Visitors to town halls, hospitals and stations ask the same questions all day, and staff leave their desks to show them the way. A public authority is tendering for a reception guide robot. It greets visitors, answers on a touch screen and by voice, leads them to a counter at walking pace, and returns by itself to docks that are already installed. It carries nothing. It should read as a friendly figure with a face and arms, and show no cables.

It works indoors on hard floors among children, wheelchairs and luggage. Staff need an emergency stop within reach and must be able to push the robot when it is off. One technician changes the battery on site, without lifting gear.

The maker has metal cutting, machining, casting, fabrication, plastics, 3D printing, finishing and electronics available in house or from regional suppliers.

| Item | Target or limit |
|---|---|
| Volume | 500 a year |
| Height, width | at most 1,650 and 650 mm |
| Turn on the spot | inside a 900 mm circle |
| Mass | at most 60 kg |
| Screen | 24 inch class, portrait, its whole picture 380 to 1,220 mm above the floor (accessible reach) |
| Speed | at least 1.0 m/s |
| Floors | 1:12 ramps; joints up to 3 mm high |
| Stair heads | stops short at full speed |
| Power lost on a 1:12 ramp | rolls at no more than 0.5 m/s |
| Supply | 24 V, 76 W mean, 10 hours per charge |
| Dock | contact rails centred 59 and 79 mm above the floor, 29.4 V, 7 A |
| Shoves, wheels held | stays upright and whole under 150 N square on the screen's lower end, 100 N sideways at the elbow, or 70 N forwards on the head |

# The design

**A tall body on a small base**

The shoves and the turning circle pull against each other, so I start at the floor. I take 50 kg, 490 N, with the centre of mass about 447 mm up and 28 mm ahead of the axle. Both places are estimates until the first robot is weighed.

Two driven wheels on one cross axle turn the robot on the spot. With the axle at the back, the front castors alone would steady it. But the screen's lower corners stand about 337 mm ahead of the base's centre and 180 mm to each side. From an axle 200 mm behind the centre they would sweep √(537² + 180²) = 566 mm, a circle of 1,130 mm. With the axle on the centre, they sweep about 760 mm and the hands, which reach a little further, about 785 mm. So the axle goes in the middle, with two swivel castors ahead and two behind.

Wheels and castors can't all be rigid. At the foot of a 1:12 ramp the front castors touch 184 mm ahead of the axle and the rear ones 161 mm behind it. The floor under the axle then lies 15.3 × 161/345 = 7.2 mm below the line between them, and rigid wheels would hang in the air. Sprung castors would let the tall body nod. I spring the wheels instead, with 9 mm of travel each way.

Each wheel's milled aluminium carrier runs on two 12 mm ground rods. The tyre sits 45 mm outboard of the rods, so its 107 N puts 4.8 N m across two bushes; I choose the long type, 57 mm. Each of the four springs gives 43 mm × 0.94 N/mm = 40 N. With the weight of the wheels and carriers, the tyres press on the floor with about 215 N.

More spring force would improve grip, but it also lifts the body during braking. The rear castors leave the floor at (490 × 0.156 − 215 × 0.184)/(50 × 0.447) = 1.65 m/s², so I set the quick stop at 1.5.

Sideways, the swivel castors stand too far in. I add a fixed castor outside each wheel, on the axle line where it never scrubs. The edge of support is then 223 mm from the centre of mass, and 490 × 0.223 = 109 N m holds the robot, or about 100 once it has heeled on its springs. The elbow shove brings 100 N × 0.902 m = 90 N m.

The chassis is a 6 mm 6061 plate, laser cut and tapped. A slender strip lies outside the wheel well, 59 mm wide at its middle. If all the weight heels onto one fixed castor, that strip sees 490 × 152/4 = 18.6 N m, or 53 MPa.

**Drive, ramps and stairs**

A ramp asks for 41 N plus about 10 N of rolling drag, which is 1.8 N m a wheel on 140 mm tyres. A quick stop down the ramp asks for 116 N, or 4.1 N m. Bought 24 V hub motors rated 5 N m cover both without a gearbox. At 164 rpm they give 1.2 m/s.

Hub motors bring no holding brake. A spring brake would hold the robot on a ramp, but it would have to be added to each wheel, with a release that works without power. When power goes, a relay lays a 1 ohm resistor across the drives, and the robot creeps. The brief allows that when power is lost, but an emergency stop has to hold. A free-wheel switch opens that loop for pushing.

Five infrared floor sensors look down through slits in the base, but they see only about 165 mm beyond the castors. A stop from 1.2 m/s takes 0.12 + 1.2²/(2 × 1.5) = 0.60 m. Two time-of-flight sensors behind the screen's lower end therefore look 42 degrees down and 15 degrees outward. Their beams meet the floor 780 mm ahead of the castors and wider than the base. The floor sensors guard backing and tight turns, held to 0.3 m/s. The lidar looks out of a slot 100 to 133 mm above the floor.

**A screen that gets leaned on**

A 23.6 inch panel leaning back 19 degrees, centred 960 mm up, puts the picture between 714 and 1,206 mm.

The hands could hold it, since the figure needs arms anyway. A 150 N shove would then run through moulded shells 2.5 mm thick. I use a steel box boom, 80 × 60 × 2 mm, from the chest to the screen's VESA holes, with two struts down to a bar behind its lower end. The shove makes 50 N m at the boom's root: 4.6 MPa in the tube and about 660 N on each of the two loaded M6 screws. One screw in each hand ties the forearms to the bar, which steadies them. Arms and neck are fixed, because no task needs them to move.

The frame behind is welded from S235 tube and sheet. Four 20 mm columns rise from a deck to the waist, and two 20 × 40 mm uprights carry shoulders, boom and neck. It parts at the waist on four M6 screws. The deck stands on four posts above battery and motor driver.

**Skin, wiring and getting back inside**

At 500 a year, injection tools for a skirt 700 mm tall are hard to justify. The large covers are vacuum formed in 3 mm ABS, which asks for draft, rounded edges and no features inside. Fixing bosses are moulded separately and bonded in on a jig. Head, arms, yoke and neck are moulded, because they need screw bosses or seats in the same piece. Welding distorts the frame, so its cover tabs are drilled afterwards, and the covers on them float about 1 mm on their screws.

Power leads climb one side of the frame and data leads the other, gripped by rubber combs. One round plug at the boom's root takes all the screen's leads.

Assembly runs upward: castors, rods and drives, lower frame, electronics, upper frame. Then come the front covers, head, arms and screen. The battery slides in from behind under straps that stay, and an angle with two screws then closes the way. It comes out behind two covers, the back skirt and the back base ring. The lidar drops out downward on its own bracket once the apron is off.

**Verdicts**

- Height 1,500 mm, width 586 mm, turning circle about 785 mm: met, against 1,650, 650 and 900 mm.
- Mass: 50 kg by estimate; to be weighed.
- Screen size and reach: met, with 14 mm to spare at the top.
- Speed: met, 1.2 m/s against 1.0.
- Children, wheelchairs and luggage: the lidar scans about 114 mm up, and an ultrasonic sensor looks ahead from 460 mm. Whether they catch a footrest or a child's arm 0.60 m ahead isn't shown; their fields have to be drawn out before release.
- Voice: four microphones and a loudspeaker are in; understanding in a noisy hall is to be tested.
- Figure: it has a face and arms, and all leads run inside covers and boom, so no cable shows.
- Volume: the covers' processes are chosen for 500 a year; tool and piece costs are still to be quoted.
- Ramp: met for torque and wheel travel. A quick stop downhill adds 0.8 m/s² of gravity, so the rear castors lift until the wheel travel ends. By then the weight has moved 22 mm forward, and the tyres are left with (490 × 0.134 − 116 × 0.447)/0.184 = 75 N to brake with 116 N, so they slip and the stop grows longer. The longer base below keeps the rear castors down to (490 × 0.242 − 215 × 0.27)/(50 × 0.447) = 2.7 m/s²; the grip is to be tested.
- 3 mm joints: the front castors need about 91 N, a friction of 0.42 at the tyres; to be tested.
- Stair heads: 180 mm in hand on paper; to be tested on dark and shiny floors.
- Power lost on a ramp: about 0.45 m/s by estimate, to be tested. The robot is not held there.
- 24 V: met. The listed electronics draw about 63 W, which leaves 13 W for conversion and driving; 76 W is to be measured.
- Ten hours: 25.2 V × 40 Ah = 1,008 Wh against 760 Wh. Worn to 80%, the pack still holds 806 Wh, where one of 30 Ah would be down to 605. Its 56 cells of size 21700, 5 Ah and 70 g each, stand 8 by 7 in the case and weigh 3.9 kg of its 5. To be tested.
- Dock: contact heights met, at the 59 and 79 mm asked for, and a 16 A diode and a 10 A fuse carry the 7 A; docking accuracy to be tested.
- Emergency stop: within reach on the upper back, 1,110 mm up; holding on a ramp is missed. It brakes first and cuts the drives after at least 1.3 s; a full stop takes 0.8 s on a level floor. On a ramp the robot then creeps. The ramp asks for 41 × 0.07/2 = 1.4 N m a wheel, so each needs a spring brake of about 2 N m, with a hand release; its room and power are to be worked out.
- Battery change: met, a 5 kg pack behind two covers. Pushing when off: possible with the free-wheel switch, and once the brakes are in, with their hand release as well; the force is to be tested.
- Sideways shove: upright by about a tenth on the estimated mass; to be confirmed on a tilt table.
- Head shove: missed. It brings 99 N m against about 65, so with wheels held the robot tips at about 45 N. Even a round 650 mm base would give only about 83 N m, so the base must grow longer than wide: with 20 mm for the heel and a tenth for the estimated weight, the front castors must touch at least 1.1 × 99/490 + 0.028 + 0.020 = 0.27 m ahead of the axle.
- Screen shove: missed. With wheels held, the robot heels back on its springs until its weight rights it with only 490 × 0.164 = 80 N m, and the shove brings a net 86. It tips at about 140 N, or at about 100 N with the rear castors swung forward. Swung forward, they must still touch 1.1 × 86/490 = 0.19 m behind the axle, as the heel uses up the 28 mm. The foot of a ramp then takes 270/12 × 226/496 = 10.3 mm of wheel travel, so the 9 mm must grow to 12, and the stair sensors keep 780 − 86 − 600 = 94 mm in hand.
- Nothing breaks: not shown yet. The chassis strip's 53 MPa and the boom's 4.6 MPa lie far below yield, about 240 MPa in both metals. But the head shove puts 70 × 1.22 = 85 N m on the 3 mm deck, and the elbow shove up to 100 × 0.254 = 25 N m on the arm's 2.5 mm ABS wall at the shoulder. Release waits for both sums. The deck's bending, which sets the sway at the head, and the bonded bosses are also to be tested.

The model that follows has neither the longer base and wheel travel nor the wheel brakes yet. Next:

1. Lay out the longer base, inside the 900 mm circle, and the longer wheel travel; release waits for both.
2. Choose the wheel brakes; release waits for them too.
3. Work out the stress in the deck under the head shove and in the arm's wall under the elbow shove, and draw out the fields of the lidar and the ultrasonic sensor; release waits for these as well.

design.py (build123d, millimetres) builds the pieces and their assembly, and ends with product, the parts list, where each made piece names the folder of its shop programs. Its other words: bodies: what moves as one, the first standing still; joins: how the copies of a body hold; joints: a tree, each at 0 in the pose drawn; stops: copies that meet at the end of a range; rolls: how it runs on the floor; springs: their two ends; cables: drawn only; order: each copy with the way it comes from, and how far; show: about six seconds of the product at work; along: threaded on before the wire is fixed; carries: the load of its use; yearly: how many are made in a year; spec: the ratings, loads, sizes and flows of such a product; drives: what moves each axis. Part 1 of 4:

FILE: design.py
"""Reception and guide robot with a portrait touch screen. It looks along -y; +x is its left."""

import math
from bisect import bisect
from functools import cache

from build123d import *


# ---------------------------------------------------------------- covers
WALL, MOULD_WALL, FORM_DRAFT, SEAM = 3, 2.5, 3, 0.6  # the covers part at the flanks and the waist
APRON_Z, RING_Z, SLOT_Z, HEM_Z, WAIST_Z, COLLAR_Z = 26, 45, 100, 133, 830, 1294
BASE_R, APRON_R, PLATEAU_R, BASE_EDGE = 293, 290, 284, 6
SLOT_WALL = [(0, -190), (245, -65), (300, -10)]  # half of the lidar slot's back wall
ROOF_Z = HEM_Z + 0.1  # on the base ring's paint
LIDAR_Y, LIDAR_Z, LIDAR_WELL = -238, 84, 86
SLIT_ANGLES, SLIT_W, SLIT_H = (-45, 0, 45), 32, 4  # the slits are notches in the rims of base ring and apron
# The floor sensors look down through the slits, 165 or more beyond the castors. They guard backing, tight turns and the first 800 after one, all held to 0.3 m/s: a stop takes 60.
REAR_SLIT_ANGLES, CLIFF_DIP, CLIFF_SILL, CLIFF_LENS = (-152, 152), 25, 38.5, 6
# Two stair sensors look out under the screen. Their beams meet the floor 780 ahead of the castors and outside the base's width; a stop from 1.2 m/s takes 600, with 0.1 s of delay.
STAIR_DIP, STAIR_SPLAY, STAIR_KNEE_Z, STAIR_SEAT, STAIR_AT = 42, 15, 752, (64, 42), (16, 23)
STAIR_SENSOR, STAIR_PITCH, STAIR_WINDOW, STAIR_WINDOW_Z = (20, 32, 11), 22, (84, 30), 715
PINHOLE_ANGLES, PINHOLE_Z, PINHOLE_D = (-38, 38), 50, 4
LAMP_R, LAMPS, LAMP_LEAD = 270, 100, (40, -267)
DOCK_W, DOCK_Y, DOCK_Z = 190, 297, 70  # flat at the back, toward the dock
BAY = [(150, -95), (150, -58), (232, -58), (232, 58), (150, 58), (150, 205), (95, 245)]  # half of the opening under the skirt

# height, half width, depth to the front, depth to the back, fullness of the front
SKIRT = [(118, 289, 290, 290, 2.08), (180, 269, 274, 268, 2.1), (230, 251, 261, 247, 2.13), (300, 230, 246, 222, 2.2), (380, 213, 235, 200, 2.3), (450, 200, 226, 184, 2.4),
         (530, 187, 217, 167, 2.5), (600, 175, 208, 153, 2.55), (670, 158, 191, 138, 2.55), (750, 135, 161, 119, 2.5), (830, 118, 132, 100, 2.5), (845, 116, 128, 98, 2.5)]
TORSO = [(815, 120, 136, 103, 2.5), (830, 118, 132, 100, 2.5), (890, 115, 121, 94, 2.5), (960, 121, 120, 95, 2.55), (1040, 133, 124, 101, 2.65), (1100, 146, 122, 104, 2.75),
         (1150, 159, 116, 104, 2.8), (1185, 163, 110, 102, 2.8), (1215, 154, 104, 98, 2.7), (1245, 133, 96, 92, 2.6), (1270, 105, 84, 82, 2.4), (1294, 58, 56, 56, 2.1), (1302, 40, 42, 43, 2.1)]
GRILLE_Z, GRILLE_PITCH, GRILLE_HOLE, GRILLE_RINGS = 594, 8, 3.5, (1, 6, 12, 18, 23, 28, 32, 36)
SONAR_Z, SONAR_W, SONAR_H, SONAR_PITCH, SONAR_D, SONAR_SINK = 460, 56, 28, 25, 16, 6.4
HATCH_Z, HATCH_W, HATCH_H, HATCH_R, HATCH_GAP = 415, 240, 340, 35, 1
BUTTON_Z, BUTTON_ANGLE, BUTTON_HOLE, SOCKET_HOLE = 640, 15, 19, 20  # power button, free-wheel switch and charging socket, above the hatch and clear of the dock
# Strips in the front covers lap the seams: thickness, bonded width, lap, bond line, radius of their bends, and the heights of their ends and bends
LAP_T, LAP_BONDED, LAP_W, LAP_BOND, LAP_BEND_R = 2, 16, 8, 0.4, 200
SKIRT_LAP, TORSO_LAP = (148, 190, 225, 260, 300, 330, 360, 440, 530, 590, 630, 675, 730, 760, 785, 812), (817, 847, 880, 900, 920, 960, 995, 1030, 1075, 1120)
FAN_Z, FAN_PITCH, VENT_PITCH, VENT_HOLE, VENT_RINGS = 412, 50, 9, 5.5, (1, 6, 12, 18)
STOP_Z, STOP_HOLE = 1110, 22.3  # IEC 60947-5-1 panel hole

# The yoke lies on a sloping flat of the chest, and the neck rises through its neckline.
YOKE_AT, YOKE_SLOPE = (0, -49, 1234), 50
YOKE_HALF, YOKE_DOWN, YOKE_UP, YOKE_MID, YOKE_CROWN, GASKET_T, GASKET_RIM = 123, 80, 93, -14, 18, 1.5, 3
YOKE_FULL, YOKE_SCREWS = (2.25, 2), [(98, -14), (-98, -14)]
NECKLINE = [(0, -21), (15, -19), (28, -13), (40, -5), (50, 6), (60, 19), (66, 34), (61, 45), (51, 53), (48, 63), (49, 77), (49, 95)]
NECK_R, NECK_TOP = 47, 1345
NECK_FOOT, NECK_FOOT_R, NECK_FLARE = 1226, 77, ((75, 1270), (NECK_R, 1282))

# place along the body, half width, depth below and height above the widest line, that line, fullness below and above
HEAD = [(-98, 71, 91, 68, 1397, 2.9, 3), (-93, 76, 97, 73, 1398, 2.7, 2.9), (-80, 82, 107, 78, 1402, 2.42, 2.6), (-58, 88, 115, 82, 1407, 2.22, 2.4), (-27, 93, 121, 86, 1411, 2.1, 2.25),
        (0, 95, 125, 87, 1413, 2.08, 2.2), (98, 93, 110, 80, 1413, 2.05, 2.1)]
HEAD_ENDS = (0, 98)
FACE_Y, FACE_Z, FACE_HALF, FACE_DOWN, FACE_UP, FACE_FULL, FACE_CROWN, FACE_WALL = -96, 1397, 68, 88, 65, 3, 19, 2
CAMERA_Z, CAMERA_WINDOW = 1445, 15
HEAD_LIP, NECK_HOLE, NECK_WAY, MIC_HOLE = 2.5, 96, 26, 3
HEAD_SEAM = 0.9  # both shells seat on the bent head frame; their lapped seam takes up its scatter and theirs, 0.85 at worst
LEDGE_R = WALL / 2  # inside, where the face panel's ledge meets the wall
UPPER_ARM = [(-47, 47, 17, 28, 8, 2.6, 2.4), (0, 47, 18, 28, 24, 2.6, 2.4), (50, 46, 18, 28, 40, 2.6, 2.4), (100, 43, 17, 28, 53, 2.6, 2.4), (160, 39, 15, 27, 66, 2.6, 2.4),
             (220, 35, 11, 25, 75, 2.6, 2.4), (288, 33, 12, 22, 82, 2.6, 2.4)]
FOREARM = [(-37, 36, 16, 12, -12, 2.6, 2.6), (0, 36, 20, 15, -17, 2.6, 2.6), (60, 39, 21, 22, -23, 2.6, 2.4), (110, 38, 18, 26, -27, 2.6, 2.4), (170, 35, 14, 25, -31, 2.6, 2.4),
           (230, 32, 13, 22, -34, 2.6, 2.4), (284, 28, 12, 17, -35, 2.6, 2.4)]
UPPER_ENDS, FORE_ENDS = (47, 34), (37, 40)
SHOULDER_X, SHOULDER_Y, SHOULDER_Z, SHOULDER_D = 168, -22, 1139, 86
CUFF_L, CUFF_SLOPE = 14, 13
SEAT_R, CUFF_ROOT_R, ELBOW_CLAMP_D = 1.2, 0.8, 36  # the inside corners of the upper arm's seats are round, and the clamp lies clear of them
UPPER_SWING, FORE_SWING = 21, 50  # forward from plumb
ELBOW_AT, ELBOW_OUT = 254, 64
ELBOW_D, ELBOW_PCD, ELBOW_PILOT, ELBOW_PLATE_T, CLAMP_T, SHOULDER_HOLE = 44, 26, 6, 4, 2, 30
UPPER_SCREWS = [(58, -29), (58, 29), (180, -23), (180, 23)]
FORE_SCREWS = [(45, -23), (45, 23), (156, -26), (156, 26), (245, 0)]
FINGER_AT, FINGER_PITCH, FINGER_GROOVE, FINGER_DEPTH = 263, 10, (20, 2.5), 1
PALM_AT, PALM_IN = 165, -47
SCREW_BOSS_D, PILOT_D, PILOT_DEPTH, WELL_D = 6.2, 2.4, 9.5, 6.6  # for 2.9 mm thread-forming screws
SCREW_SEAT = 4  # from an arm's seam out to the heads of its screws

# The screen, from the middle of its face.
SCREEN_AT, SCREEN_LEAN = (0, -245, 960), 19
SCREEN_W, SCREEN_H, SCREEN_R, SCREEN_DEPTH, SCREEN_DRAFT = 360, 568, 16, 42, 5
SCREEN_RIM, SEAL_SQUEEZE = 0.3, 0.45  # the rim stands above the glass and guards its edge
LIT_W, LIT_H, LIT_MARGIN = 293, 521, 1.5
LIP_TOP, LIP_PINHOLE, LIP_PINHOLE_D = -265, (51, -270), 2.5
GLASS_T, BEZEL_T, LIP_T, PANEL_T, CARRIER_T = 3, 1, 1, 14, 3
TAPE_W, TAPE_T, LIP_TAPE_IN = 10, 0.5, 2  # foam tape lets bezel and lip grow against glass and steel
POST_L, POST_HOLE, HOUSING_SCREWS = 25, 8, (220, 220)  # the posts pass the housing and bear on steel
VESA, VESA_UP = 100, 50  # VESA MIS-D 100, M4
HAND_BAR_SCREW, HAND_BAR_W = 125, 56
STRUT_PITCH, STRUT_L = 54, 168
PANEL, PANEL_SCREWS, CARRIER_WINDOW_D, CARRIER_WINDOWS = (321, 545), (240, 380), 70, [(-60, -75), (60, -75), (0, -150)]
PANEL_PORT, TAIL_X, TAIL_W, TAIL_Y = (0, 235), 40, 20, 278.5  # the touch glass's flat tail
LID_UP, LID, LID_T, LID_WINDOW, LID_PITCH = 140, (180, 52), 2, (110, 42), 164  # over the interface computer's sockets
SCREEN_VENTS = [(x, 215) for x in range(-84, 85, 14)]
BOOM_W, BOOM_H, BOOM_SCREWS, BOOM_WAY = 80, 60, (58, 38), 42
# One round connector at the boom's root takes all leads of the screen: place of each lead in it
LOOM_THREAD, LOOM_THREAD_L, LOOM_GRIP, LOOM_D, LOOM_SOCKET_L, LOOM_PLUG_L = 29, 22, 9, 35, 18, 44
LOOM = {"screen": (-9, -3), "face": (-5.5, 3), "camera": (-2, 6), "microphones": (2, 3), "line": (5.5, -6), "network": (9, -3)}

# ---------------------------------------------------------------- running gear and frame
CHASSIS_Z, CHASSIS_T, CHASSIS_BACK, CONTACT_GAP = 64, 6, 240, 76
CHASSIS_INSET = 6  # its edge lies under 2 behind the base ring's wall, and takes a bump before the lidar or a sensor does
CHASSIS_TOP = CHASSIS_Z + CHASSIS_T
TRACK, WHEEL_D, TYRE_W, AXLE_D, AXLE_FLATS = 400, 140, 44, 16, 14
RIM_D, AXLE_END, AXLE_SLOT, BEARING_PITCH, TREAD_PITCH = 112, -17, 16.1, 32, 14
WELL_X, WELL_GAP = 106, 6
LEAD_IN, M6_DEPTH, M8_DEPTH, ROD_HOLE, M3_SINK = 0.5, 18, 24, 6.6, 6.7
CARRIER_X, CARRIER_W, CARRIER_L, CARRIER_LOW, CARRIER_TOP = 155, 30, 106, 15, 45  # heights from the axle
JAW_L, JAW_LOW, CLAMP_PITCH, CAP_T = 48, -6.5, 32, 10
ROD_PITCH, ROD_D, ROD_PLAY, ROD_L, ROD_SEAT, ROD_FLATS, ROD_FLATS_L = 76, 12, 0.02, 106, 3, 10, 10
BUSH_D, BUSH_L, BUSH_PLAY = 21, 57, 0.02  # LM12LUU, a slip fit in an H7 seat
TRAVEL = 9  # each way; the foot of a 1:12 ramp takes 7.2, and more would only let the springs help a shove to heel the robot
BRIDGE, BRIDGE_T, PAD_T, STOP_BOLT_L, SPRING_SEAT, SPRING_SEAT_D = (32, 108), 8, 3, 50, 2, 27
# With 40 N a spring the tyres press with 215 N, enough for a step of 5, and the rear castors stay down in the quick stop of 1.5 m/s2.
SPRING_WIRE, SPRING_D, SPRING_COILS, SPRING_FREE, SPRING_FITTED = 1.8, 26, 8, 98, ROD_L - 2 * ROD_SEAT - CARRIER_TOP
CASTERS, CASTER_D, CASTER_TRAIL, CASTER_PITCH = [(s * x, y) for x, y in ((84, -202), (165, 143)) for s in (1, -1)], 50, 18, 36
# A fixed castor stands outside each drive wheel, on its axis, where it never scrubs. They right the robot with 100 N m; a shove of 100 N at the elbow heels it with 91.
SIDE_CASTER_X, SIDE_CASTER_PLATE, SIDE_CASTER_PITCH = 248, (30, 76), 64
CASTER_PLATE_T, CASTER_SWEEP, ANGLE_PITCH, BATTERY_PORT = 2.5, 46, 26, (0, 85)
FOAM_T, FOAM_W, SIDE_PAD_Z = 2, 25, 18  # the foam round the battery is squeezed from 3
BATTERY, BATTERY_Y, STRAPS_Y, STRAP_W, STRAP_T, STRAP_FOOT = (200, 160, 80), 135, (72, 180), 40, 2, 14
LIDAR_FEET, LIDAR_SCREWS, LIDAR_TAPPED, CLIFF_R, CLIFF_PITCH = 100, (40, 40), 8, 269, 34
LIDAR_BRACKET, LIDAR_WAY, LIDAR_WAY_Y = (114, 84, 20), (80, 88, 18), -234  # width, length, corner radius
RESISTOR_AT, RESISTOR_SCREWS, RESISTOR_FOOT, RESISTOR_BODY, RESISTOR_L = (160, 170), (37, 35), (47.5, 65, 2.5), (27, 24), 88
POSTS, POST_D = [(x, y) for y in (-78, 105) for x in (122, -122)], 20
RING_SPACERS = [(x * s, y) for x, y in ((95, -120), (268, -16), (268, 16), (212, 135)) for s in (1, -1)]
ACCESS_D, SPUR_W = 10, 16
APRON_SPACERS = [(x * s, y) for x, y in ((140, -208), (215, -105), (215, 105), (45, 220)) for s in (1, -1)]
DECK_Z, LOW_SHELF_Z, HIGH_SHELF_Z, WAIST_PLATE_Z, TOP_PLATE_Z, PLATE_T, SHELF_T = 190, 370, 530, 800, 1165, 3, 2
DECK_TOP, FOOT_PLATE_Z, UPRIGHT_Z = DECK_Z + PLATE_T, WAIST_PLATE_Z + PLATE_T, WAIST_PLATE_Z + 2 * PLATE_T
FLANKS = {"deck": [(190, -155), (240, -65), (240, 65), (185, 160)], "low shelf": [(80, -160), (156, -55), (156, 50)], "high shelf": [(156, -55), (156, 35)],
          "waist": [(98, -64), (98, 42)], "foot": [(98, -55), (98, 20)], "top": []}  # corners of each plate's left side
DECK_VENT_D, DECK_VENTS = 44, [(190, y) for y in (-60, 0, 60)]
COLUMNS, COLUMN, TUBE_WALL, TUBE_R = [(x, y) for y in (-50, 30) for x in (76, -76)], 20, 1.5, 3
UPRIGHT_X, UPRIGHT = 80, (20, 40)
SHOULDER_TUBE_D, SHOULDER_TUBE_HOLE, SHOULDER_TUBE_HALF, PIPE_WALL, HUB_PINS = 25, 25.1, 140, 2, (105, 125)
HUB_D, HUB_T, HUB_PCD, HUB_PILOT, HUB_SPIGOT, HUB_L = 50, 6, 38, 16, 20.7, 73
NECK_POST_D, NECK_FLANGE_T, NECK_SCREWS = 32, 4, (36, 36)
CHEST_Y, CHEST_T, BOOM_END_T = SHOULDER_Y - UPRIGHT[1] / 2, 4, 6
WAIST_BOLTS = [(x, y) for y in (-58, 22) for x in (54, -54)]
WAY_D, POWER_WAY, DATA_WAY, WAIST_WAY = 40, (-124, -10), (124, -10), (0, -14)
UNDER_WAY, FRONT_WAY = (0, -150), (0, -62)
DECK_WAYS, SHELF_WAYS = [FRONT_WAY], [POWER_WAY, DATA_WAY]
# Rubber combs take the pull off the plugs: place and diameter of each cable in them
COMB_RIM, COMB_T, COMB_SLIT, COMB_GRIP = 6, 3, 0.8, 0.4
LANES = {"power": {"stop": (10, 0, 4), "computer": (3, 10, 4), "router": (2, -10, 3), "amplifier": (-8, 6, 3), "screen": (-8, -5, 4)},
         "data": {"lidar": (-10, 0, 3), "control": (0, -8, 4), "network": (8, -4, 4), "stair 1": (8, 6, 3), "stair 2": (-2, 9, 3)},
         "waist": {"stop": (0, 10, 4), "screen": (-12, 0, 4), "line": (7, 6, 3), "network": (12, 0, 4)}}
HEAD_FRAME_T, HEAD_FRAME_W, HEAD_FRAME_EARS, NECK_FLANGE_D = 2.5, 80, (144, 68), 64
DISPLAY, DISPLAY_SCREWS, CAMERA_SCREWS, MIC_SCREWS = (120, 74, 7), (100, 44), 30, 40
HEAD_FRAME_Y, HEAD_TAB_Y, HEAD_FRAME_TOP, DISPLAY_Z = -67, 42, 1468, 1390
HEAD_BOSSES, HEAD_WELLS = [(x, z) for z in (1378, 1416) for x in (65, -65)], [(24, 1395), (-24, 1395)]
MICROPHONES, MIC_Y = {-30: 19, -10: 22, 10: 22, 30: 19}, -36  # x, and the length of the sound duct

# Bonded bosses, in pairs: x, y of the face on the frame's tab, z, and the turn of the slanted pad
BOSS_D, BOSS_L, BOSS_SLANT, BOSS_CROWN_R, BOSS_FLOOR, BOSS_BORE, TAB_W = 22, 25, 30, 90, 3, 12, 24
BOSS_FLAT, INSERT_D, INSERT_L, INSERT_FLANGE_D, INSERT_FLANGE_T = 10, 5, 6, 8, 0.8
# The welding jig clamps the tabs' faces and carries the shelves on pins through the columns. The tabs are drilled after welding, and each cover floats 1 each way on its screws to set the seams.
FLOAT_HOLE, JIG_PIN_D = 6.2, 5
BOSSES = {"skirt front": {"deck": (108, -214, 214, -31), "high shelf": (94, -165, 569, -15), "waist": (58, -122, 754, -43)},
          "skirt back": {"deck": (84, 212, 214, -52), "waist": (61, 70, 780, -31)},
          "hatch": {"low shelf": (102, 145, 391, -25), "high shelf": (92, 114, 547, -23)},
          "torso front": {"foot": (61, -81, 884, -6), "top": (100, -75, 1114, 5)},
          "torso back": {"foot": (64, 52, 860, -6), "top": (110, 47, 1190, -13)}}

# Boards and units: middle, and pitch of their screws
POWER_BOARD, POWER_AT, POWER_SCREWS = (160, 120), (0, 132), (150, 110)
MAIN_FUSE, FUSE_PEG = (-41, 44), 2.4
CONTROL_BOARD, CONTROL_AT, CONTROL_SCREWS = (120, 80), (0, -140), (110, 70)
BOARD_T, BOARD_HOLE, BOARD_LIFT = 1.6, 3.2, 10
FLANGE_T, PLUG_H, FAN_W, FAN_T, PANEL_THREAD = 2, 8, 60, 15, 12
POWER_PORTS = {"battery": (-62, 44), "driver": (-62, -40), "converter": (70, -36), "stop": (14, -53), "quick stop": (-10, -53), "control": (42, -53), "button": (70, -16),
               "dock": (70, 38), "socket": (70, 12), "brake": (-56, -3)}
POWER_SIGNALS = ["GND", "ENABLE1", "ENABLE2", "STOP_SENSE", "DRIVE_SENSE", "BRAKE_SENSE", "VOLTS", "DOCKED", "UNPLUGGED"]  # the cable between the two boards
CONTROL_PORTS = {"supply": (-42, 32), "driver": (-24, 32), "imu": (-4, 32), "power": (17, 32), "computer": (39, 32),
                 "floor 1": (-42, -32), "floor 2": (-26, -32), "floor 3": (-10, -32), "lamps": (6, -32), "sonar": (40, -32), "rear": (52, 0),
                 "floor 4": (-48, -21), "floor 5": (-33, -21), "stair 1": (46, -21), "stair 2": (31, -21)}
DRIVER_AT, DRIVER_SCREWS = (0, -45), (142, 60)
CONVERTER_AT, CONVERTER_SCREWS = (-186, -10), (40, 100)
IMU_AT, IMU_SCREWS = (0, 30), (46, 24)
COMPUTER_AT, COMPUTER_SCREWS = (0, 28), (100, 134)
ROUTER_AT, ROUTER_SCREWS = (0, -108), (114, 44)
SPEAKER_AT, SPEAKER_SCREWS = (0, -134), (160, 30)
AMPLIFIER_AT, AMPLIFIER_SCREWS = (0, 65), (94, 34)
ANDROID_AT, ANDROID_SCREWS, ANDROID_PORTS, ANDROID_LIFT = (0, 168), (134, 60), (-30, -18, -6, 6, 18, 30), 6
# height of the seat, middle, screws, their size, body, fins, ports
UNITS = {
    "Motor driver": (CHASSIS_TOP, DRIVER_AT, DRIVER_SCREWS, 4, (130, 80, 30), 11, {"left": (52, -8), "right": (-52, -8), "supply": (-8, -10), "bus": (7, -8), "stop": (1, -21)}),
    "Converter": (DECK_TOP, CONVERTER_AT, CONVERTER_SCREWS, 4, (70, 86, 32), 6, {"in": (22, 34), "control": (22, 10), "computer": (0, 34), "router": (0, 10), "amplifier": (-22, 34), "screen": (-22, 10)}),
    "Inertial unit": (DECK_TOP, IMU_AT, IMU_SCREWS, 3, (36, 34, 14), 0, {"bus": (8, 0)}),
    "Navigation computer": (LOW_SHELF_Z + SHELF_T, COMPUTER_AT, COMPUTER_SCREWS, 4, (124, 120, 48), 11, {"supply": (-40, -40), "lidar": (44, -40), "control": (28, -40), "network": (8, -40), "fan": (-12, -40)}),
    "Router": (LOW_SHELF_Z + SHELF_T, ROUTER_AT, ROUTER_SCREWS, 4, (102, 68, 25), 0, {"supply": (-44, -20), "computer": (0, 24), "screen": (44, -20)}),
    "Amplifier": (HIGH_SHELF_Z + SHELF_T, AMPLIFIER_AT, AMPLIFIER_SCREWS, 4, (82, 54, 22), 7, {"supply": (-34, 20), "speaker": (0, 20), "line": (34, 20)}),
}

AXLE_Z, HUB_MID = WHEEL_D / 2, TRACK / 2 - CARRIER_X
NECK_FLANGE_Z, FAN_Y = NECK_TOP - MOULD_WALL - NECK_FLANGE_T, BOSSES["hatch"]["low shelf"][1]
BEZEL_BACK, BEZEL_WINDOW = -GLASS_T - TAPE_T - BEZEL_T, (LIT_W + 2 * LIT_MARGIN, LIT_H + 2 * LIT_MARGIN)
PANEL_BACK = BEZEL_BACK - TAPE_T - PANEL_T
POST_END = PANEL_BACK - POST_L
CLINCH, NUT_HOLE = {3: 4.2, 4: 7.1}, {3: 4.2, 4: 5.4}  # holes of self-clinching standoffs and nuts
ON_FLOOR = (Align.CENTER, Align.CENTER, Align.MIN)
HANGING = (Align.CENTER, Align.CENTER, Align.MAX)
CLEAR = {3: 3.4, 4: 4.5, 5: 5.5, 6: 6.6, 8: 9}  # ISO 273, medium


def sin(angle):
    return math.sin(math.radians(angle))


def cos(angle):
    return math.cos(math.radians(angle))


def tan(angle):
    return math.tan(math.radians(angle))


def corners(pitch, at=(0, 0)):
    return [(at[0] + i * pitch[0] / 2, at[1] + j * pitch[1] / 2) for j in (-1, 1) for i in (1, -1)]


def pair(dx, dy, at=(0, 0)):
    return [(at[0] + s * dx / 2, at[1] + s * dy / 2) for s in (1, -1)]


def circle_of(pcd, count, start=0):
    return [(pcd / 2 * cos(start + 360 * k / count), pcd / 2 * sin(start + 360 * k / count)) for k in range(count)]


def rings_of(counts, pitch, height):
    return [(x, height + z) for k, count in enumerate(counts) for x, z in circle_of(2 * k * pitch, count, 90)]


def both_sides(half):
    return [*half, *((-x, y) for x, y in reversed(half) if x)]


def limb(side, at, swing):
    return Plane(at, (0, -sin(swing), -cos(swing)), (side, 0, 0))


BACKWARD = Plane((0, 0, 0), (0, 1, 0), (0, 0, 1))
YOKE = Plane(YOKE_AT, (1, 0, 0), (0, -sin(YOKE_SLOPE), cos(YOKE_SLOPE)))
SCREEN = Plane(SCREEN_AT, (1, 0, 0), (0, -cos(SCREEN_LEAN), sin(SCREEN_LEAN)))
DOCK = Plane((0, DOCK_Y - (DOCK_Z - RING_Z) * tan(FORM_DRAFT), DOCK_Z), (-1, 0, 0), (0, cos(FORM_DRAFT), sin(FORM_DRAFT)))
BOSS_PAD = Plane((0, 0, BOSS_L), (0, 1, 0), (-sin(BOSS_SLANT), 0, cos(BOSS_SLANT)))
SHOULDERS = [limb(side, (side * SHOULDER_X, SHOULDER_Y, SHOULDER_Z), UPPER_SWING) for side in (1, -1)]
ELBOWS = [limb(side, arm.from_local_coords((ELBOW_AT, 0, ELBOW_OUT)), FORE_SWING) for side, arm in zip((1, -1), SHOULDERS)]
PALM = SCREEN.to_local_coords(ELBOWS[0].from_local_coords((PALM_AT, 0, PALM_IN)))
BOOM_TIP = SCREEN.from_local_coords((0, VESA_UP, POST_END - PLATE_T))
BOOM_Z, BOOM_ROOT = BOOM_TIP.Z, CHEST_Y - CHEST_T - BOOM_END_T
BOOM_L = BOOM_ROOT - BOOM_TIP.Y
UPRIGHTS = pair(2 * UPRIGHT_X, 0, (0, SHOULDER_Y))
STRAP_SCREWS = [at for y in STRAPS_Y for at in pair(BATTERY[0] + 2 * STRAP_FOOT, 0, (0, y))]
ANGLE_SCREWS = corners((ANGLE_PITCH, BATTERY[1] + 2 * STRAP_FOOT), (0, BATTERY_Y))
LIDAR_FOOT_SCREWS, SIDE_CASTERS = pair(LIDAR_FEET, 0, (0, LIDAR_Y)), pair(2 * SIDE_CASTER_X, 0)
CLIFF_ANGLES = SLIT_ANGLES + REAR_SLIT_ANGLES
STAIR_TAB_Y = BOSSES["skirt front"]["waist"][1] + PLATE_T / 2
STAIR_TAB = Plane((0, STAIR_TAB_Y, STAIR_KNEE_Z), (1, 0, 0), (0, -sin(STAIR_DIP), cos(STAIR_DIP)))
STAIR_SEATS = [Plane(Location(STAIR_TAB) * Location((s * STAIR_AT[0], -STAIR_AT[1], PLATE_T / 2), s * STAIR_SPLAY)) for s in (1, -1)]
CONTACTS, CONTACT_PITCH, CONTACT_T, NUT_T, LUG_T, LUG_REACH, LUG_L = (-11, 9), 44, 3, 2.4, 0.8, 7, 10
# Contact, sleeve, washer and lug are clamped metal to metal; a rubber washer round the sleeve holds them to the wall
SLEEVE_D, SLEEVE_HOLE, SLEEVE_L, CONTACT_WASHER_D, CONTACT_WASHER_T, WAVE_T = 6, 6.2, 4, 12, 1, 0.5
LUG_DEPTH = SLEEVE_L + CONTACT_WASHER_T
# Two hooded receivers give the heading to the dock's beacon, two ultrasonic sensors the range to it and to people; only the contacts stand out far enough to touch it
DOCK_EYES, DOCK_EYE_D, REAR_SONARS, SENSOR_HEAD = pair(92, 0, (0, 12)), 8, pair(140, 0, (0, 13)), 1.5
CONTACT_SCREWS = [at for v in CONTACTS for at in pair(CONTACT_PITCH, 0, (0, v))]
DOCK_HOLES = [(*at, d) for places, d in ((DOCK_EYES, DOCK_EYE_D), (REAR_SONARS, SONAR_D), (CONTACT_SCREWS, SLEEVE_HOLE)) for at in places]
RODS = [(s * CARRIER_X, y) for s in (1, -1) for _, y in pair(0, ROD_PITCH)]
POWER_HOLES = corners(POWER_SCREWS) + pair(0, POWER_SCREWS[1])
BOARD_SCREWS = corners(CONTROL_SCREWS, CONTROL_AT) + [(POWER_AT[0] + x, POWER_AT[1] + y) for x, y in POWER_HOLES]
COVERED_SCREWS = [(ROOF_Z, RING_SPACERS[:2]), (DECK_TOP, BOARD_SCREWS + POSTS), *((z, corners(pitch, at)) for z, at, pitch, *_ in UNITS.values())]
LID_SCREWS = pair(LID_PITCH, 0, (0, LID_UP))
HOUSING_POSTS = corners(HOUSING_SCREWS) + LID_SCREWS
SCREEN_POSTS = [*corners((VESA, VESA), (0, VESA_UP)), (HAND_BAR_SCREW, PALM.Y), (-HAND_BAR_SCREW, PALM.Y)]


# ---------------------------------------------------------------- sculpted bodies
def blend(rows, x):
    """The row at x, on curves that pass through the given rows and never overshoot them."""
    k = min(max(bisect([r[0] for r in rows], x) - 1, 0), len(rows) - 2)
    near = [min(max(i, 0), len(rows) - 2) for i in (k - 1, k, k + 1)]
    rates = [[(v - u) / (rows[i + 1][0] - rows[i][0]) for u, v in zip(rows[i], rows[i + 1])] for i in near]
    slopes = [[2 * p * q / (p + q) if p * q > 0 else 0 for p, q in zip(a, b)] for a, b in zip(rates, rates[1:])]
    h = rows[k + 1][0] - rows[k][0]
    t = (x - rows[k][0]) / h
    return [(1 + 2 * t) * (1 - t) ** 2 * a + t * (1 - t) ** 2 * h * p + t * t * (3 - 2 * t) * b + t * t * (t - 1) * h * q for a, b, p, q in zip(rows[k], rows[k + 1], *slopes)][1:]


def oval_point(half, down, up, full_down, full_up, angle):
    """A point of an oval: fullness 2 is an ellipse, 3 is nearer a rounded box."""
    high, full = (up, full_up) if sin(angle) > 0 else (down, full_down)
    r = (abs(cos(angle)) ** full + abs(sin(angle)) ** full) ** (-1 / full)
    return half * r * cos(angle), high * r * sin(angle)


def oval(plane, *sizes, start=255):
    points = [plane.from_local_coords(oval_point(*sizes, start + 15 * k)) for k in range(24)]
    return Face(Wire([Edge.make_spline(points, periodic=True, parameters=list(range(25)))]))


def pod(rows, ends, wall=0, at=Plane.XY, count=33):
    """A closed body along X with domed ends of those depths (0: flat); with wall, the room inside it."""
    first, last, sections = rows[0][0] + wall, rows[-1][0] - wall, []
    start, stop = (2 if ends[0] else 0), 178
    for k in range(count):
        turn = start + (stop - start) * k / (count - 1)
        x = first + (last - first) * ((1 - cos(turn)) / 2 if ends[0] else sin(turn / 2) ** 1.3)
        into = max(1 - gap / (depth - wall) if depth else 0 for gap, depth in zip((x - first, last - x), ends))
        shrink = math.sqrt(1 - max(into, 0) ** 2)
        half, down, up, mid, *full = blend(rows, x)
        plane = Plane(at.from_local_coords((x, 0, mid)), at.y_dir, at.x_dir)
        sections.append(oval(plane, *((size - wall) * shrink for size in (half, down, up)), *full).outer_wire())
    return Solid.make_loft(sections)


def dome(plane, half, down, up, full, crown):
    """A shallow crown that meets the plane in that oval, and runs on below it."""
    steps = [0.04 + 0.09 * k for k in range(13)]
    return Solid.make_loft([oval(plane.offset(crown * (1 - 0.7 * s**2 - 0.3 * s**4)), half * s, down * s, up * s, *(2 + (n - 2) * s for n in full), start=90).outer_wire() for s in reversed(steps)])


def trunk_point(rows, side, z, angle, wall=0, level=False):
    """A point of the skirt or torso, front (side -1) or back (1), with 2 degrees of draft at the seam; with wall, of its inside."""

    def outer(z, angle):
        half, front, back, full = blend(rows, z)
        deep, full = (back, 2.08) if side > 0 else (front, full)
        r = (abs(cos(angle)) ** full + max(sin(angle), 0) ** full) ** (-1 / full)
        y = deep * r * sin(angle)
        return Vector((half - y * tan(2)) * r * cos(angle), side * y, z)

    out = (outer(z, angle + 2) - outer(z, angle - 2)).cross(outer(z + 2, angle) - outer(z - 2, angle)).normalized() * side
    return outer(z, angle) - (Vector(out.X, out.Y, 0) / (1 - out.Z**2) if level else out) * wall


def trunk(rows, side, wall=0, count=27):
    """Half of the skirt or torso as a solid that runs on past its seam and its ends."""
    low, high, sections = rows[0][0] - wall / 3, rows[-1][0] + wall / 3, []
    for i in range(count):
        t = i / (count - 1)
        points = [trunk_point(rows, side, low + (high - low) * (1.3 * t - 0.3 * t**3), 90 + (k - 13) * (7.5 + wall / 30), wall, i in (0, count - 1)) for k in range(27)]
        sections.append(Wire([Edge.make_spline(points, parameters=list(range(27))), Edge.make_line(points[-1], points[0])]))
    return Solid.make_loft(sections)


@cache
def skirt_body(side, wall=0):
    return trunk(SKIRT, side, wall)


@cache
def torso_body(side, wall=0):
    """The front has a sloping flat, on which the yoke sits."""
    whole = trunk(TORSO, side, wall)
    if side > 0:
        return whole
    cut = whole.split(YOKE.offset(-wall), Keep.BOTTOM)
    flat = cut.faces().filter_by(GeomType.PLANE).sort_by(lambda f: f.normal_at().dot(YOKE.z_dir))[-1]
    return cut.fillet(5 - wall, [flat.edges().sort_by(SortBy.LENGTH)[-1]])


@cache
def head_body(wall=0):
    return pod(HEAD, HEAD_ENDS, wall, BACKWARD, 25)


def seam_of(rows, lift=0):
    """The curved surface on which the two halves of an arm meet."""
    places = [rows[0][0] + (rows[-1][0] - rows[0][0]) * k / 16 for k in range(-3, 20)]
    ends = [min(max(x, rows[0][0]), rows[-1][0]) for x in places]
    line = Edge.make_spline([(x, -120, lift + blend(rows, e)[3] + (x - e) * (blend(rows, e + 0.5)[3] - blend(rows, e - 0.5)[3])) for x, e in zip(places, ends)])
    return Face.extrude(line, (0, 240, 0))


def beside_seam(rows, side):
    return Solid.extrude(seam_of(rows, side * 0.1), (0, 0, side * 150))


# ---------------------------------------------------------------- sketches and features that several pieces share
def strip(points, t, radius=None):
    """The section of a wall of thickness t along a centre line; its bends have an inside radius of t unless one is given."""
    line, inside = [Vector(p) for p in points], radius or t
    ways = [(b - a).normalized() for a, b in zip(line, line[1:])]
    lefts = [Vector(-w.Y, w.X) for w in (ways[0], *ways, ways[-1])]
    shifts = [(a + b) * (t / 2 / (1 + a.dot(b))) for a, b in zip(lefts, lefts[1:])]
    face = Face(Wire.make_polygon([p - s for p, s in zip(line, shifts)] + [p + s for p, s in zip(line, shifts)][::-1]))
    for p, s, a, b in zip(line[1:], shifts[1:], ways, ways[1:]):
        turn = math.copysign(1, a.cross(b).Z)
        for side, r in ((turn, inside), (-turn, inside + t)):
            face = face.fillet_2d(r, [face.vertices().sort_by_distance(p + s * side)[0]])
    return face


def rounded(points, radius):
    with BuildSketch(mode=Mode.PRIVATE) as outline:
        Polygon(*points, align=None)
        fillet(outline.vertices(), radius)
    return outline.sketch


def pin(at, way, d, length, draft=0):
    """A round feature that starts at a point and widens by its draft."""
    plane = Plane(at, z_dir=way)
    return Solid.make_cone(d / 2, d / 2 + length * tan(draft), length, plane) if draft else Solid.make_cylinder(d / 2, length, plane)


def boss_holes(cover):
    return [(s * x, z) for x, _, z, _ in BOSSES[cover].values() for s in (1, -1)]


def on_skirt(side, z, angle=90):
    at, inside = (trunk_point(SKIRT, side, z, angle, wall) for wall in (0, WALL))
    return Plane(at, Vector(0, 0, 1).cross(at - inside), at - inside)


def button_seats():
    """Where the power button, the charging socket and the free-wheel switch sit, and their holes."""
    return [(on_skirt(1, BUTTON_Z, 90 + s * BUTTON_ANGLE), d) for s, d in ((-1, BUTTON_HOLE), (0, SOCKET_HOLE), (1, BUTTON_HOLE))]


def lap_point(rows, z, depth):
    """x and z of a seam strip, so deep under its bonded face."""
    at = trunk_point(rows, -1, z, math.degrees(LAP_BONDED / blend(rows, z)[1]), WALL + LAP_BOND + depth, level=True)
    return at.X, at.Z


def around(angle, radius, z):
    """A plane on the base's side, so many degrees from the front, that looks outward."""
    return Plane((radius * sin(angle), -radius * cos(angle), z), (cos(angle), sin(angle), 0), (sin(angle), -cos(angle), 0))


def base_plan(inset):
    with BuildSketch(mode=Mode.PRIVATE) as plan:
        Circle(BASE_R - inset)
        Rectangle(DOCK_W - 2 * inset, DOCK_Y - inset, align=(Align.CENTER, Align.MIN))
        fillet(plan.vertices().group_by(Axis.Y)[-2], 5 + inset)
        fillet(plan.vertices().group_by(Axis.Y)[-1], 12 - inset)
    return plan.sketch


def hatch_outline(gap=0):
    return rounded(both_sides([(HATCH_W / 2 - gap, HATCH_Z + s * (HATCH_H / 2 - gap)) for s in (-1, 1)]), HATCH_R - gap)


def sonar_window():
    with BuildSketch(mode=Mode.PRIVATE) as window:
        with Locations((0, SONAR_Z)):
            SlotOverall(SONAR_W, SONAR_H)
    return window.sketch


def stair_window():
    with BuildSketch(mode=Mode.PRIVATE) as window:
        with Locations((0, STAIR_WINDOW_Z)):
            RectangleRounded(*STAIR_WINDOW, 8)
    return window.sketch


def chest_windows():
    neck = [(NECK_FOOT_R + 3, NECK_FOOT - 4), (NECK_FOOT_R + 1, NECK_FLARE[0][1] + 2), (NECK_R + 2, NECK_FLARE[1][1] + 7), (NECK_R + 2, COLLAR_Z + 16)]
    return [rounded(both_sides([(BOOM_W / 2 + 2, BOOM_Z + s * (BOOM_H / 2 + 2)) for s in (-1, 1)]), 5), rounded(both_sides(neck), 5)]


def bay_outline():
    return rounded(both_sides(BAY), 8)


def apron_openings():
    with BuildSketch(mode=Mode.PRIVATE) as openings:
        with Locations(*CASTERS):
            Circle(CASTER_SWEEP)
        with GridLocations(TRACK, 0, 2, 1):
            RectangleRounded(TYRE_W + 14, WHEEL_D, 8)
        with PolarLocations(SIDE_CASTER_X + SIDE_CASTER_PLATE[0] / 2, 2):
            RectangleRounded(TYRE_W, CASTER_D + 8, 6, align=(Align.MAX, Align.CENTER))
    return openings.sketch


def screen_openings():
    with BuildSketch(mode=Mode.PRIVATE) as openings:
        with Locations(*SCREEN_VENTS):
            SlotOverall(44, 6, rotation=90)
    return openings.sketch


# ---------------------------------------------------------------- vacuum formed covers
def base_body(wall=0):
    run_on = 10
    with BuildPart(mode=Mode.PRIVATE) as tub:
        with BuildSketch(Plane.XY.offset(RING_Z - run_on)):
            add(base_plan(wall - run_on * tan(FORM_DRAFT)))
        extrude(amount=SLOT_Z - RING_Z + run_on - wall, taper=FORM_DRAFT)
        fillet(tub.faces().sort_by(Axis.Z)[-1].edges(), BASE_EDGE - wall)
    with BuildPart(mode=Mode.PRIVATE) as body:
        with BuildSketch(Plane.XY.offset(SLOT_Z - run_on)) as plateau:
            Circle(PLATEAU_R)
            Polygon(*both_sides([*SLOT_WALL, (400, 400)]), align=None, mode=Mode.INTERSECT)
            fillet(plateau.vertices().filter_by_position(Axis.Y, -400, -10), 14)
            if wall:
                offset(amount=-wall)
        extrude(amount=HEM_Z - SLOT_Z + run_on - wall, taper=FORM_DRAFT)
        fillet(body.faces().sort_by(Axis.Z)[-1].edges(), BASE_EDGE - wall)
        add(tub.part)
    return body.part


def base_ring(side):
    """Half of the base's cover, front (-1) or back (1). Its upper step meets the skirt and leaves the lidar slot open."""
    with BuildPart() as ring:
        add(base_body())
        add(base_body(WALL), mode=Mode.SUBTRACT)
        split(bisect_by=Plane.XY.offset(RING_Z))
        with BuildSketch():
            add(bay_outline())
            with Locations((0, LIDAR_Y)):
                Circle(LIDAR_WELL / 2)
            with Locations(*RING_SPACERS):
                Circle(CLEAR[4] / 2)
        extrude(amount=HEM_Z + 1, mode=Mode.SUBTRACT)
        with BuildSketch(*[around(angle, BASE_R, RING_Z) for angle in CLIFF_ANGLES]):
            Rectangle(SLIT_W, 2 * SLIT_H)
        extrude(amount=10, both=True, mode=Mode.SUBTRACT)
        with Locations(*[around(angle, BASE_R, PINHOLE_Z) for angle in PINHOLE_ANGLES]):
            Cylinder(PINHOLE_D / 2, 20, mode=Mode.SUBTRACT)
        add([pin(DOCK.from_local_coords((x, y, 1)), -DOCK.z_dir, d, 2 * WALL) for x, y, d in DOCK_HOLES], mode=Mode.SUBTRACT)
        split(bisect_by=Plane((0, side * SEAM / 2, 0), z_dir=(0, side, 0)))
    return ring.part


def make_base_ring_front():
    return base_ring(-1)


def make_base_ring_back():  # it draws off backward and frees the battery
    return base_ring(1)


def apron_body(wall=0):
    run_on, draft = 6, 10
    with BuildPart(mode=Mode.PRIVATE) as body:
        with BuildSketch(Plane.XY.offset(RING_Z + run_on)):
            Circle(APRON_R - wall + run_on * tan(draft))
        extrude(amount=APRON_Z + wall - RING_Z - run_on, taper=draft)
        fillet(body.faces().sort_by(Axis.Z)[0].edges(), 14 - wall)
    return body.part


def make_apron():
    """The shallow pan under the chassis, which carries the lamps."""
    with BuildPart() as apron:
        add(apron_body())
        add(apron_body(WALL), mode=Mode.SUBTRACT)
        split(bisect_by=Plane.XY.offset(RING_Z - SEAM), keep=Keep.BOTTOM)
        with BuildSketch():
            add(apron_openings())
            with Locations(*APRON_SPACERS, LAMP_LEAD):
                Circle(CLEAR[4] / 2)
        extrude(amount=APRON_Z + 2 * WALL, mode=Mode.SUBTRACT)
        with BuildSketch(*[around(angle, APRON_R, RING_Z) for angle in CLIFF_ANGLES]):
            Rectangle(SLIT_W, 2 * (RING_Z - CLIFF_SILL))
        extrude(amount=10, both=True, mode=Mode.SUBTRACT)
    return apron.part


def make_slot_roof():
    """Closes the skirt above the lidar slot."""
    with BuildPart() as roof:
        with BuildSketch() as plan:
            Circle(PLATEAU_R - 7)
            Polygon(*both_sides([(400, -400), (400, -25), (256, -25), (BAY[2][0], -60), (BAY[0][0], -60), BAY[0]]), align=None, mode=Mode.INTERSECT)
            fillet(plan.vertices(), 5)
            with Locations(*RING_SPACERS[:2]):
                Circle(CLEAR[4] / 2, mode=Mode.SUBTRACT)
        extrude(amount=WALL)
    return roof.part


def half_cover(body, side, low, high):
    with BuildPart(mode=Mode.PRIVATE) as half:
        with Locations((0, side * (200 + SEAM / 2), low)):
            Box(800, 400, high - low, align=ON_FLOOR)
        add(body(side), mode=Mode.INTERSECT)
        add(body(side, WALL), mode=Mode.SUBTRACT)
    return half.part


def make_skirt_front():
    with BuildPart() as skirt:
        add(half_cover(skirt_body, -1, HEM_Z + SEAM, WAIST_Z))
        with BuildSketch(Plane.XZ):
            add([sonar_window(), stair_window()])
            with Locations(*rings_of(GRILLE_RINGS, GRILLE_PITCH, GRILLE_Z)):
                Circle(GRILLE_HOLE / 2)
        extrude(amount=BASE_R, mode=Mode.SUBTRACT)
    return skirt.part


def make_skirt_back():
    with BuildPart() as skirt:
        add(half_cover(skirt_body, 1, HEM_Z + SEAM, WAIST_Z))
        with BuildSketch(Plane.XZ):
            add(hatch_outline())
            with Locations(*boss_holes("skirt back")):
                Circle(BOSS_BORE / 2)
        extrude(amount=-BASE_R, mode=Mode.SUBTRACT)
        add([pin(seat.offset(1).origin, -seat.z_dir, d, 2 * WALL) for seat, d in button_seats()], mode=Mode.SUBTRACT)
    return skirt.part


def make_service_hatch():
    """Opens the back of the skirt to the fuses, the battery's plug and the computer, and has the fan's vent."""
    with BuildPart() as hatch:
        with BuildSketch(Plane.XZ):
            add(hatch_outline(HATCH_GAP))
        extrude(amount=-BASE_R)
        add(skirt_body(1), mode=Mode.INTERSECT)
        add(skirt_body(1, WALL), mode=Mode.SUBTRACT)
        with BuildSketch(Plane.XZ):
            with Locations(*boss_holes("hatch")):
                Circle(BOSS_BORE / 2)
            with Locations(*rings_of(VENT_RINGS, VENT_PITCH, FAN_Z)):
                Circle(VENT_HOLE / 2)
        extrude(amount=-BASE_R, mode=Mode.SUBTRACT)
    return hatch.part


def make_torso_front():
    with BuildPart() as torso:
        add(half_cover(torso_body, -1, WAIST_Z + SEAM, COLLAR_Z))
        with BuildSketch(Plane.XZ):
            add(chest_windows())
        extrude(amount=BASE_R, mode=Mode.SUBTRACT)
        add(pin((-BASE_R, SHOULDER_Y, SHOULDER_Z), (1, 0, 0), SHOULDER_HOLE, 2 * BASE_R), mode=Mode.SUBTRACT)
        with BuildSketch(YOKE):
            with Locations(*YOKE_SCREWS):
                Circle(CLEAR[3] / 2)
        extrude(amount=2 * WALL, both=True, mode=Mode.SUBTRACT)
    return torso.part


def make_torso_back():
    with BuildPart() as torso:
        add(half_cover(torso_body, 1, WAIST_Z + SEAM, COLLAR_Z))
        with BuildSketch(Plane.XZ):
            with Locations(*boss_holes("torso back")):
                Circle(BOSS_BORE / 2)
            with Locations((0, STOP_Z)):
                Circle(STOP_HOLE / 2)
        extrude(amount=-BASE_R, mode=Mode.SUBTRACT)
    return torso.part


def seam_strip(rows, heights):
    with BuildPart(mode=Mode.PRIVATE) as lap:
        with BuildSketch(Plane.XZ):
            add(strip([lap_point(rows, z, LAP_T / 2) for z in heights], LAP_T, LAP_BEND_R))
        extrude(amount=(LAP_BONDED + LAP_W) / 2, both=True)
    return lap.part


def make_skirt_strip():
    """Bonded in the front skirt's flank. The back skirt slides over it, and the frame's plates back it."""
    return seam_strip(SKIRT, SKIRT_LAP)


def make_torso_strip():
    """Bonded in the front torso's flank. Both skirts slide over its lower end, so they come off while the torso stays."""
    return seam_strip(TORSO, TORSO_LAP)


def screen_body(wall=0):
    run_on = 8
    grow = run_on * tan(SCREEN_DRAFT) - wall
    with BuildPart(mode=Mode.PRIVATE) as body:
        with BuildSketch(Plane.XY.offset(run_on)):
            RectangleRounded(SCREEN_W + 2 * grow, SCREEN_H + 2 * grow, SCREEN_R + grow)
        extrude(amount=wall - SCREEN_DEPTH - run_on, taper=SCREEN_DRAFT)
        fillet(body.faces().sort_by(Axis.Z)[0].edges(), 9 - wall)
    return body.part


def make_screen_housing():
    with BuildPart() as housing:
        add(screen_body())
        add(screen_body(WALL), mode=Mode.SUBTRACT)
        split(bisect_by=Plane.XY.offset(SCREEN_RIM), keep=Keep.BOTTOM)
        with BuildSketch():
            add(screen_openings())
            with Locations((0, VESA_UP)):
                Circle(BOOM_WAY / 2)
            with Locations(*SCREEN_POSTS):
                Circle(POST_HOLE / 2)
            with Locations(*HOUSING_POSTS):
                Circle(CLEAR[4] / 2)
            with Locations((0, LID_UP)):
                add(lid_window())
        extrude(amount=-SCREEN_DEPTH - 1, mode=Mode.SUBTRACT)
    return housing.part


def lid_window():
    return card(*LID_WINDOW, 6)


def make_screen_lid():
    return plate(card(*LID, 6), LID_T, (CLEAR[4], pair(LID_PITCH, 0)))


def screen_front(high=SCREEN_H):
    """What lies inside the housing's rim, up to that height."""
    inset = WALL + 1.2
    with BuildSketch(mode=Mode.PRIVATE) as front:
        RectangleRounded(SCREEN_W - 2 * inset, SCREEN_H - 2 * inset, SCREEN_R - inset)
        with Locations((0, high)):
            Rectangle(SCREEN_W, 2 * SCREEN_H, align=(Align.CENTER, Align.MAX), mode=Mode.INTERSECT)
    return front.sketch


def make_screen_bezel():
    """Lies between the glass's border and the panel's steel rim, and keeps the glass off the picture."""
    with BuildPart() as bezel:
        with BuildSketch():
            add(screen_front())
            RectangleRounded(*BEZEL_WINDOW, LIT_MARGIN, mode=Mode.SUBTRACT)
            with Locations((TAIL_X, TAIL_Y)):
                Rectangle(TAIL_W + 2, 3, mode=Mode.SUBTRACT)
        extrude(amount=BEZEL_T)
    return bezel.part


def make_screen_lip():
    return plate(screen_front(high=LIP_TOP), LIP_T, (LIP_PINHOLE_D, [LIP_PINHOLE]))


def boss_blank(stem_d):
    """A stem under a slanted, crowned pad, which is bonded inside a cover. The pad's flat clocks it in the bonding jig."""
    with BuildPart(mode=Mode.PRIVATE) as boss:
        Cylinder(BOSS_D / 2, 2 * BOSS_L, align=ON_FLOOR)
        split(bisect_by=BOSS_PAD.offset(-MOULD_WALL))
        split(bisect_by=Plane.XZ.offset(BOSS_FLAT), keep=Keep.BOTTOM)
        add(pin((0, 0, 0), (0, 0, 1), stem_d, 2 * BOSS_L, 1))
        with Locations(BOSS_PAD.offset(-BOSS_CROWN_R).origin):
            Sphere(BOSS_CROWN_R, mode=Mode.INTERSECT)
    return boss.part


def make_blind_boss():
    """Takes a threaded insert, so that no screw shows at the front."""
    with BuildPart() as boss:
        add(boss_blank(2 * INSERT_D))
        split(bisect_by=Plane.XY.offset(INSERT_FLANGE_T))
        seat = INSERT_FLANGE_T + INSERT_L
        Cylinder(INSERT_D / 2, seat, align=ON_FLOOR, mode=Mode.SUBTRACT)
        add(pin((0, 0, seat), (0, 0, 1), INSERT_D, BOSS_L - seat - WALL, -1), mode=Mode.SUBTRACT)
    return boss.part

def make_screw_boss():
    """Sinks a screw of a back cover."""
    with BuildPart() as boss:
        add(boss_blank(BOSS_BORE + 4))
        Hole(FLOAT_HOLE / 2)
        add(pin((0, 0, BOSS_FLOOR), (0, 0, 1), BOSS_BORE - 0.6, BOSS_L + 5, 0.8), mode=Mode.SUBTRACT)
    return boss.part


# ---------------------------------------------------------------- moulded covers
def yoke_oval(grow, z=0):
    return oval(Plane((0, YOKE_MID, z)), YOKE_HALF + grow, YOKE_DOWN + grow, YOKE_UP + grow, *YOKE_FULL)


def neckline():
    edge = Edge.make_spline([(-x, y) for x, y in NECKLINE[:0:-1]] + NECKLINE)
    return Face(Wire([edge, Edge.make_line(edge @ 1, edge @ 0)]))


def yoke_crown(wall):
    return dome(Plane((0, YOKE_MID, MOULD_WALL + 0.3 - wall)), YOKE_HALF, YOKE_DOWN, YOKE_UP, YOKE_FULL, YOKE_CROWN)


def make_yoke():
    """The grey collar plate."""
    with BuildPart() as room:
        extrude(yoke_oval(-MOULD_WALL, -1), amount=30)
        add(yoke_crown(MOULD_WALL), mode=Mode.INTERSECT)
    with BuildPart() as yoke:
        extrude(yoke_oval(0), amount=30)
        add(room.part, mode=Mode.SUBTRACT)
        add([pin((x, y, -GASKET_T), (0, 0, 1), SCREW_BOSS_D, 25, 1) for x, y in YOKE_SCREWS])
        add(yoke_crown(0), mode=Mode.INTERSECT)
        add([pin((x, y, -GASKET_T), (0, 0, 1), PILOT_D, PILOT_DEPTH, -0.7) for x, y in YOKE_SCREWS], mode=Mode.SUBTRACT)
        extrude(neckline(), amount=30, both=True, mode=Mode.SUBTRACT)
    return yoke.part


def make_yoke_gasket():
    """The black rim round the yoke."""
    with BuildPart() as gasket:
        with BuildSketch():
            add(yoke_oval(GASKET_RIM))
            add([yoke_oval(-7), neckline()], mode=Mode.SUBTRACT)
        extrude(amount=GASKET_T)
    return gasket.part


def make_neck_sleeve():
    half = MOULD_WALL / 2
    line = [(NECK_FOOT_R - half, NECK_FOOT - 1), *((r - half, z - half) for r, z in NECK_FLARE), (NECK_R - half - 1.2, NECK_TOP - half), (NECK_WAY / 2, NECK_TOP - half)]
    with BuildPart() as sleeve:
        with BuildSketch(Plane.XZ):
            add(strip(line, MOULD_WALL, 11))
        revolve(axis=Axis.Z)
        split(bisect_by=Plane.XY.offset(NECK_FOOT))
        add([pin((x, y, NECK_FOOT), (0, 0, 1), CLEAR[4], 200) for x, y in corners(NECK_SCREWS)], mode=Mode.SUBTRACT)
    return sleeve.part


def face_oval(grow, y=FACE_Y):
    return oval(Plane((0, y, FACE_Z), (1, 0, 0), (0, -1, 0)), FACE_HALF + grow, FACE_DOWN + grow, FACE_UP + grow, FACE_FULL, FACE_FULL)


def neck_hole():
    return pin((0, 0, NECK_FOOT), (0, 0, 1), NECK_HOLE, NECK_TOP - NECK_FOOT)


def head_front_blank():
    ledge = FACE_Y + MOULD_WALL
    with BuildPart() as room:
        add(head_body(WALL).split(Plane.XZ.offset(-ledge), Keep.BOTTOM))
        fillet(room.faces().sort_by(Axis.Y)[0].edges(), LEDGE_R)
    with BuildPart() as head:
        add(head_body().split(Plane.XZ))
        add(head_body(WALL / 2).split(Plane.XZ.offset(-HEAD_LIP)))
        add(room.part, mode=Mode.SUBTRACT)
        extrude(face_oval(0.3), amount=10, dir=(0, -1, 0), mode=Mode.SUBTRACT)
        extrude(face_oval(-8), amount=5, both=True, mode=Mode.SUBTRACT)
        add([pin((x, HEAD_FRAME_Y, z), (0, -1, 0), SCREW_BOSS_D, HEAD_FRAME_Y - ledge + 1, 1) for x, z in HEAD_BOSSES])
        add([pin((x, HEAD_FRAME_Y, z), (0, -1, 0), PILOT_D, PILOT_DEPTH, -0.7) for x, z in HEAD_BOSSES], mode=Mode.SUBTRACT)
        add(neck_hole(), mode=Mode.SUBTRACT)
    return head.part


def make_head_front():
    with BuildPart() as head:
        add(head_front_blank())
        add([pin((x, MIC_Y, HEAD_FRAME_TOP), (0, 0, 1), MIC_HOLE, 40) for x in MICROPHONES], mode=Mode.SUBTRACT)
    return head.part


def make_head_back():
    """Its two screws sit in deep wells."""
    with BuildPart() as room:
        add(head_body(WALL))
        add([pin((x, HEAD_TAB_Y, z), (0, 1, 0), WELL_D + 4, 80, 1) for x, z in HEAD_WELLS], mode=Mode.SUBTRACT)
    with BuildPart() as head:
        add(head_body().split(Plane.XZ.offset(-HEAD_SEAM), Keep.BOTTOM))
        add(head_body(WALL / 2 - 0.2).split(Plane.XZ.offset(-HEAD_LIP - HEAD_SEAM)), mode=Mode.SUBTRACT)
        add(room.part, mode=Mode.SUBTRACT)
        add([pin((x, HEAD_TAB_Y + MOULD_WALL, z), (0, 1, 0), WELL_D, 80, 1) for x, z in HEAD_WELLS], mode=Mode.SUBTRACT)
        add([pin((x, HEAD_TAB_Y, z), (0, 1, 0), CLEAR[3], 5) for x, z in HEAD_WELLS], mode=Mode.SUBTRACT)
        add(neck_hole(), mode=Mode.SUBTRACT)
    return head.part


def face_blank():
    def crown(wall):
        return dome(Plane((0, FACE_Y - FACE_WALL + wall * 1.2, FACE_Z), (1, 0, 0), (0, -1, 0)), FACE_HALF, FACE_DOWN, FACE_UP, (FACE_FULL, FACE_FULL), FACE_CROWN)

    with BuildPart() as room:
        extrude(face_oval(-FACE_WALL, FACE_Y + 1), amount=40, dir=(0, -1, 0))
        add(crown(FACE_WALL), mode=Mode.INTERSECT)
    with BuildPart() as panel:
        extrude(face_oval(0), amount=40, dir=(0, -1, 0))
        add(crown(0), mode=Mode.INTERSECT)
        add(room.part, mode=Mode.SUBTRACT)
    return panel.part


def make_face_panel():
    """Smoked, so that the display behind it shows only when it is lit."""
    with BuildPart() as panel:
        add(face_blank())
        add(pin((0, FACE_Y, CAMERA_Z), (0, -1, 0), CAMERA_WINDOW, 40), mode=Mode.SUBTRACT)
    return panel.part


def arm_shell(rows, ends, side, screws, pads=(), corner=0):
    """Half of an arm: the outer (side 1) has bosses, the inner wells that centre them. A pad (place, face, diameter) is a flat seat drawn out of the wall; corner is the radius at its floor and its root."""
    way, back, spots = (0, 0, side), (0, 0, -side), [Vector(x, y, blend(rows, x)[3] + SCREW_SEAT) for x, y in screws]
    tip = Vector(0, 0, MOULD_WALL)
    with BuildPart(mode=Mode.PRIVATE) as room:
        add(pod(rows, ends, MOULD_WALL))
        for x, z, d in pads:
            with BuildPart() as pocket:
                add(pin((x, 0, z - side * MOULD_WALL), back, d - 2 * MOULD_WALL, 60, 1))
                if corner:
                    fillet(pocket.faces().sort_by(Axis((0, 0, 0), back))[0].edges(), corner)
    with BuildPart(mode=Mode.PRIVATE) as shell:
        add(pod(rows, ends))
        for x, z, d in pads:
            add(pin((x, 0, z), back, d, 60, 1))
        add(beside_seam(rows, side), mode=Mode.INTERSECT)
        if corner:
            fillet(shell.faces().filter_by(GeomType.CONE).edges().filter_by(GeomType.BSPLINE), corner)
        add(room.part, mode=Mode.SUBTRACT)
        with BuildPart():
            if side < 0:
                add([pin(at + tip + (0, 0, 0.8), way, WELL_D + 3.4, 40, 1) for at in spots])
            else:
                add([pin(at + tip, way, SCREW_BOSS_D, 40, 1) for at in spots])
                add([pin(at + tip, way, PILOT_D, PILOT_DEPTH, -0.7) for at in spots], mode=Mode.SUBTRACT)
            add(pod(rows, ends, MOULD_WALL / 2), mode=Mode.INTERSECT)
        if side < 0:
            add([pin(at, way, WELL_D, 40, 1) for at in spots] + [pin(at + tip, back, SCREW_BOSS_D + 0.5, 2) for at in spots], mode=Mode.SUBTRACT)
            add([pin(at, back, CLEAR[3], 5) for at in spots], mode=Mode.SUBTRACT)
    return shell.part
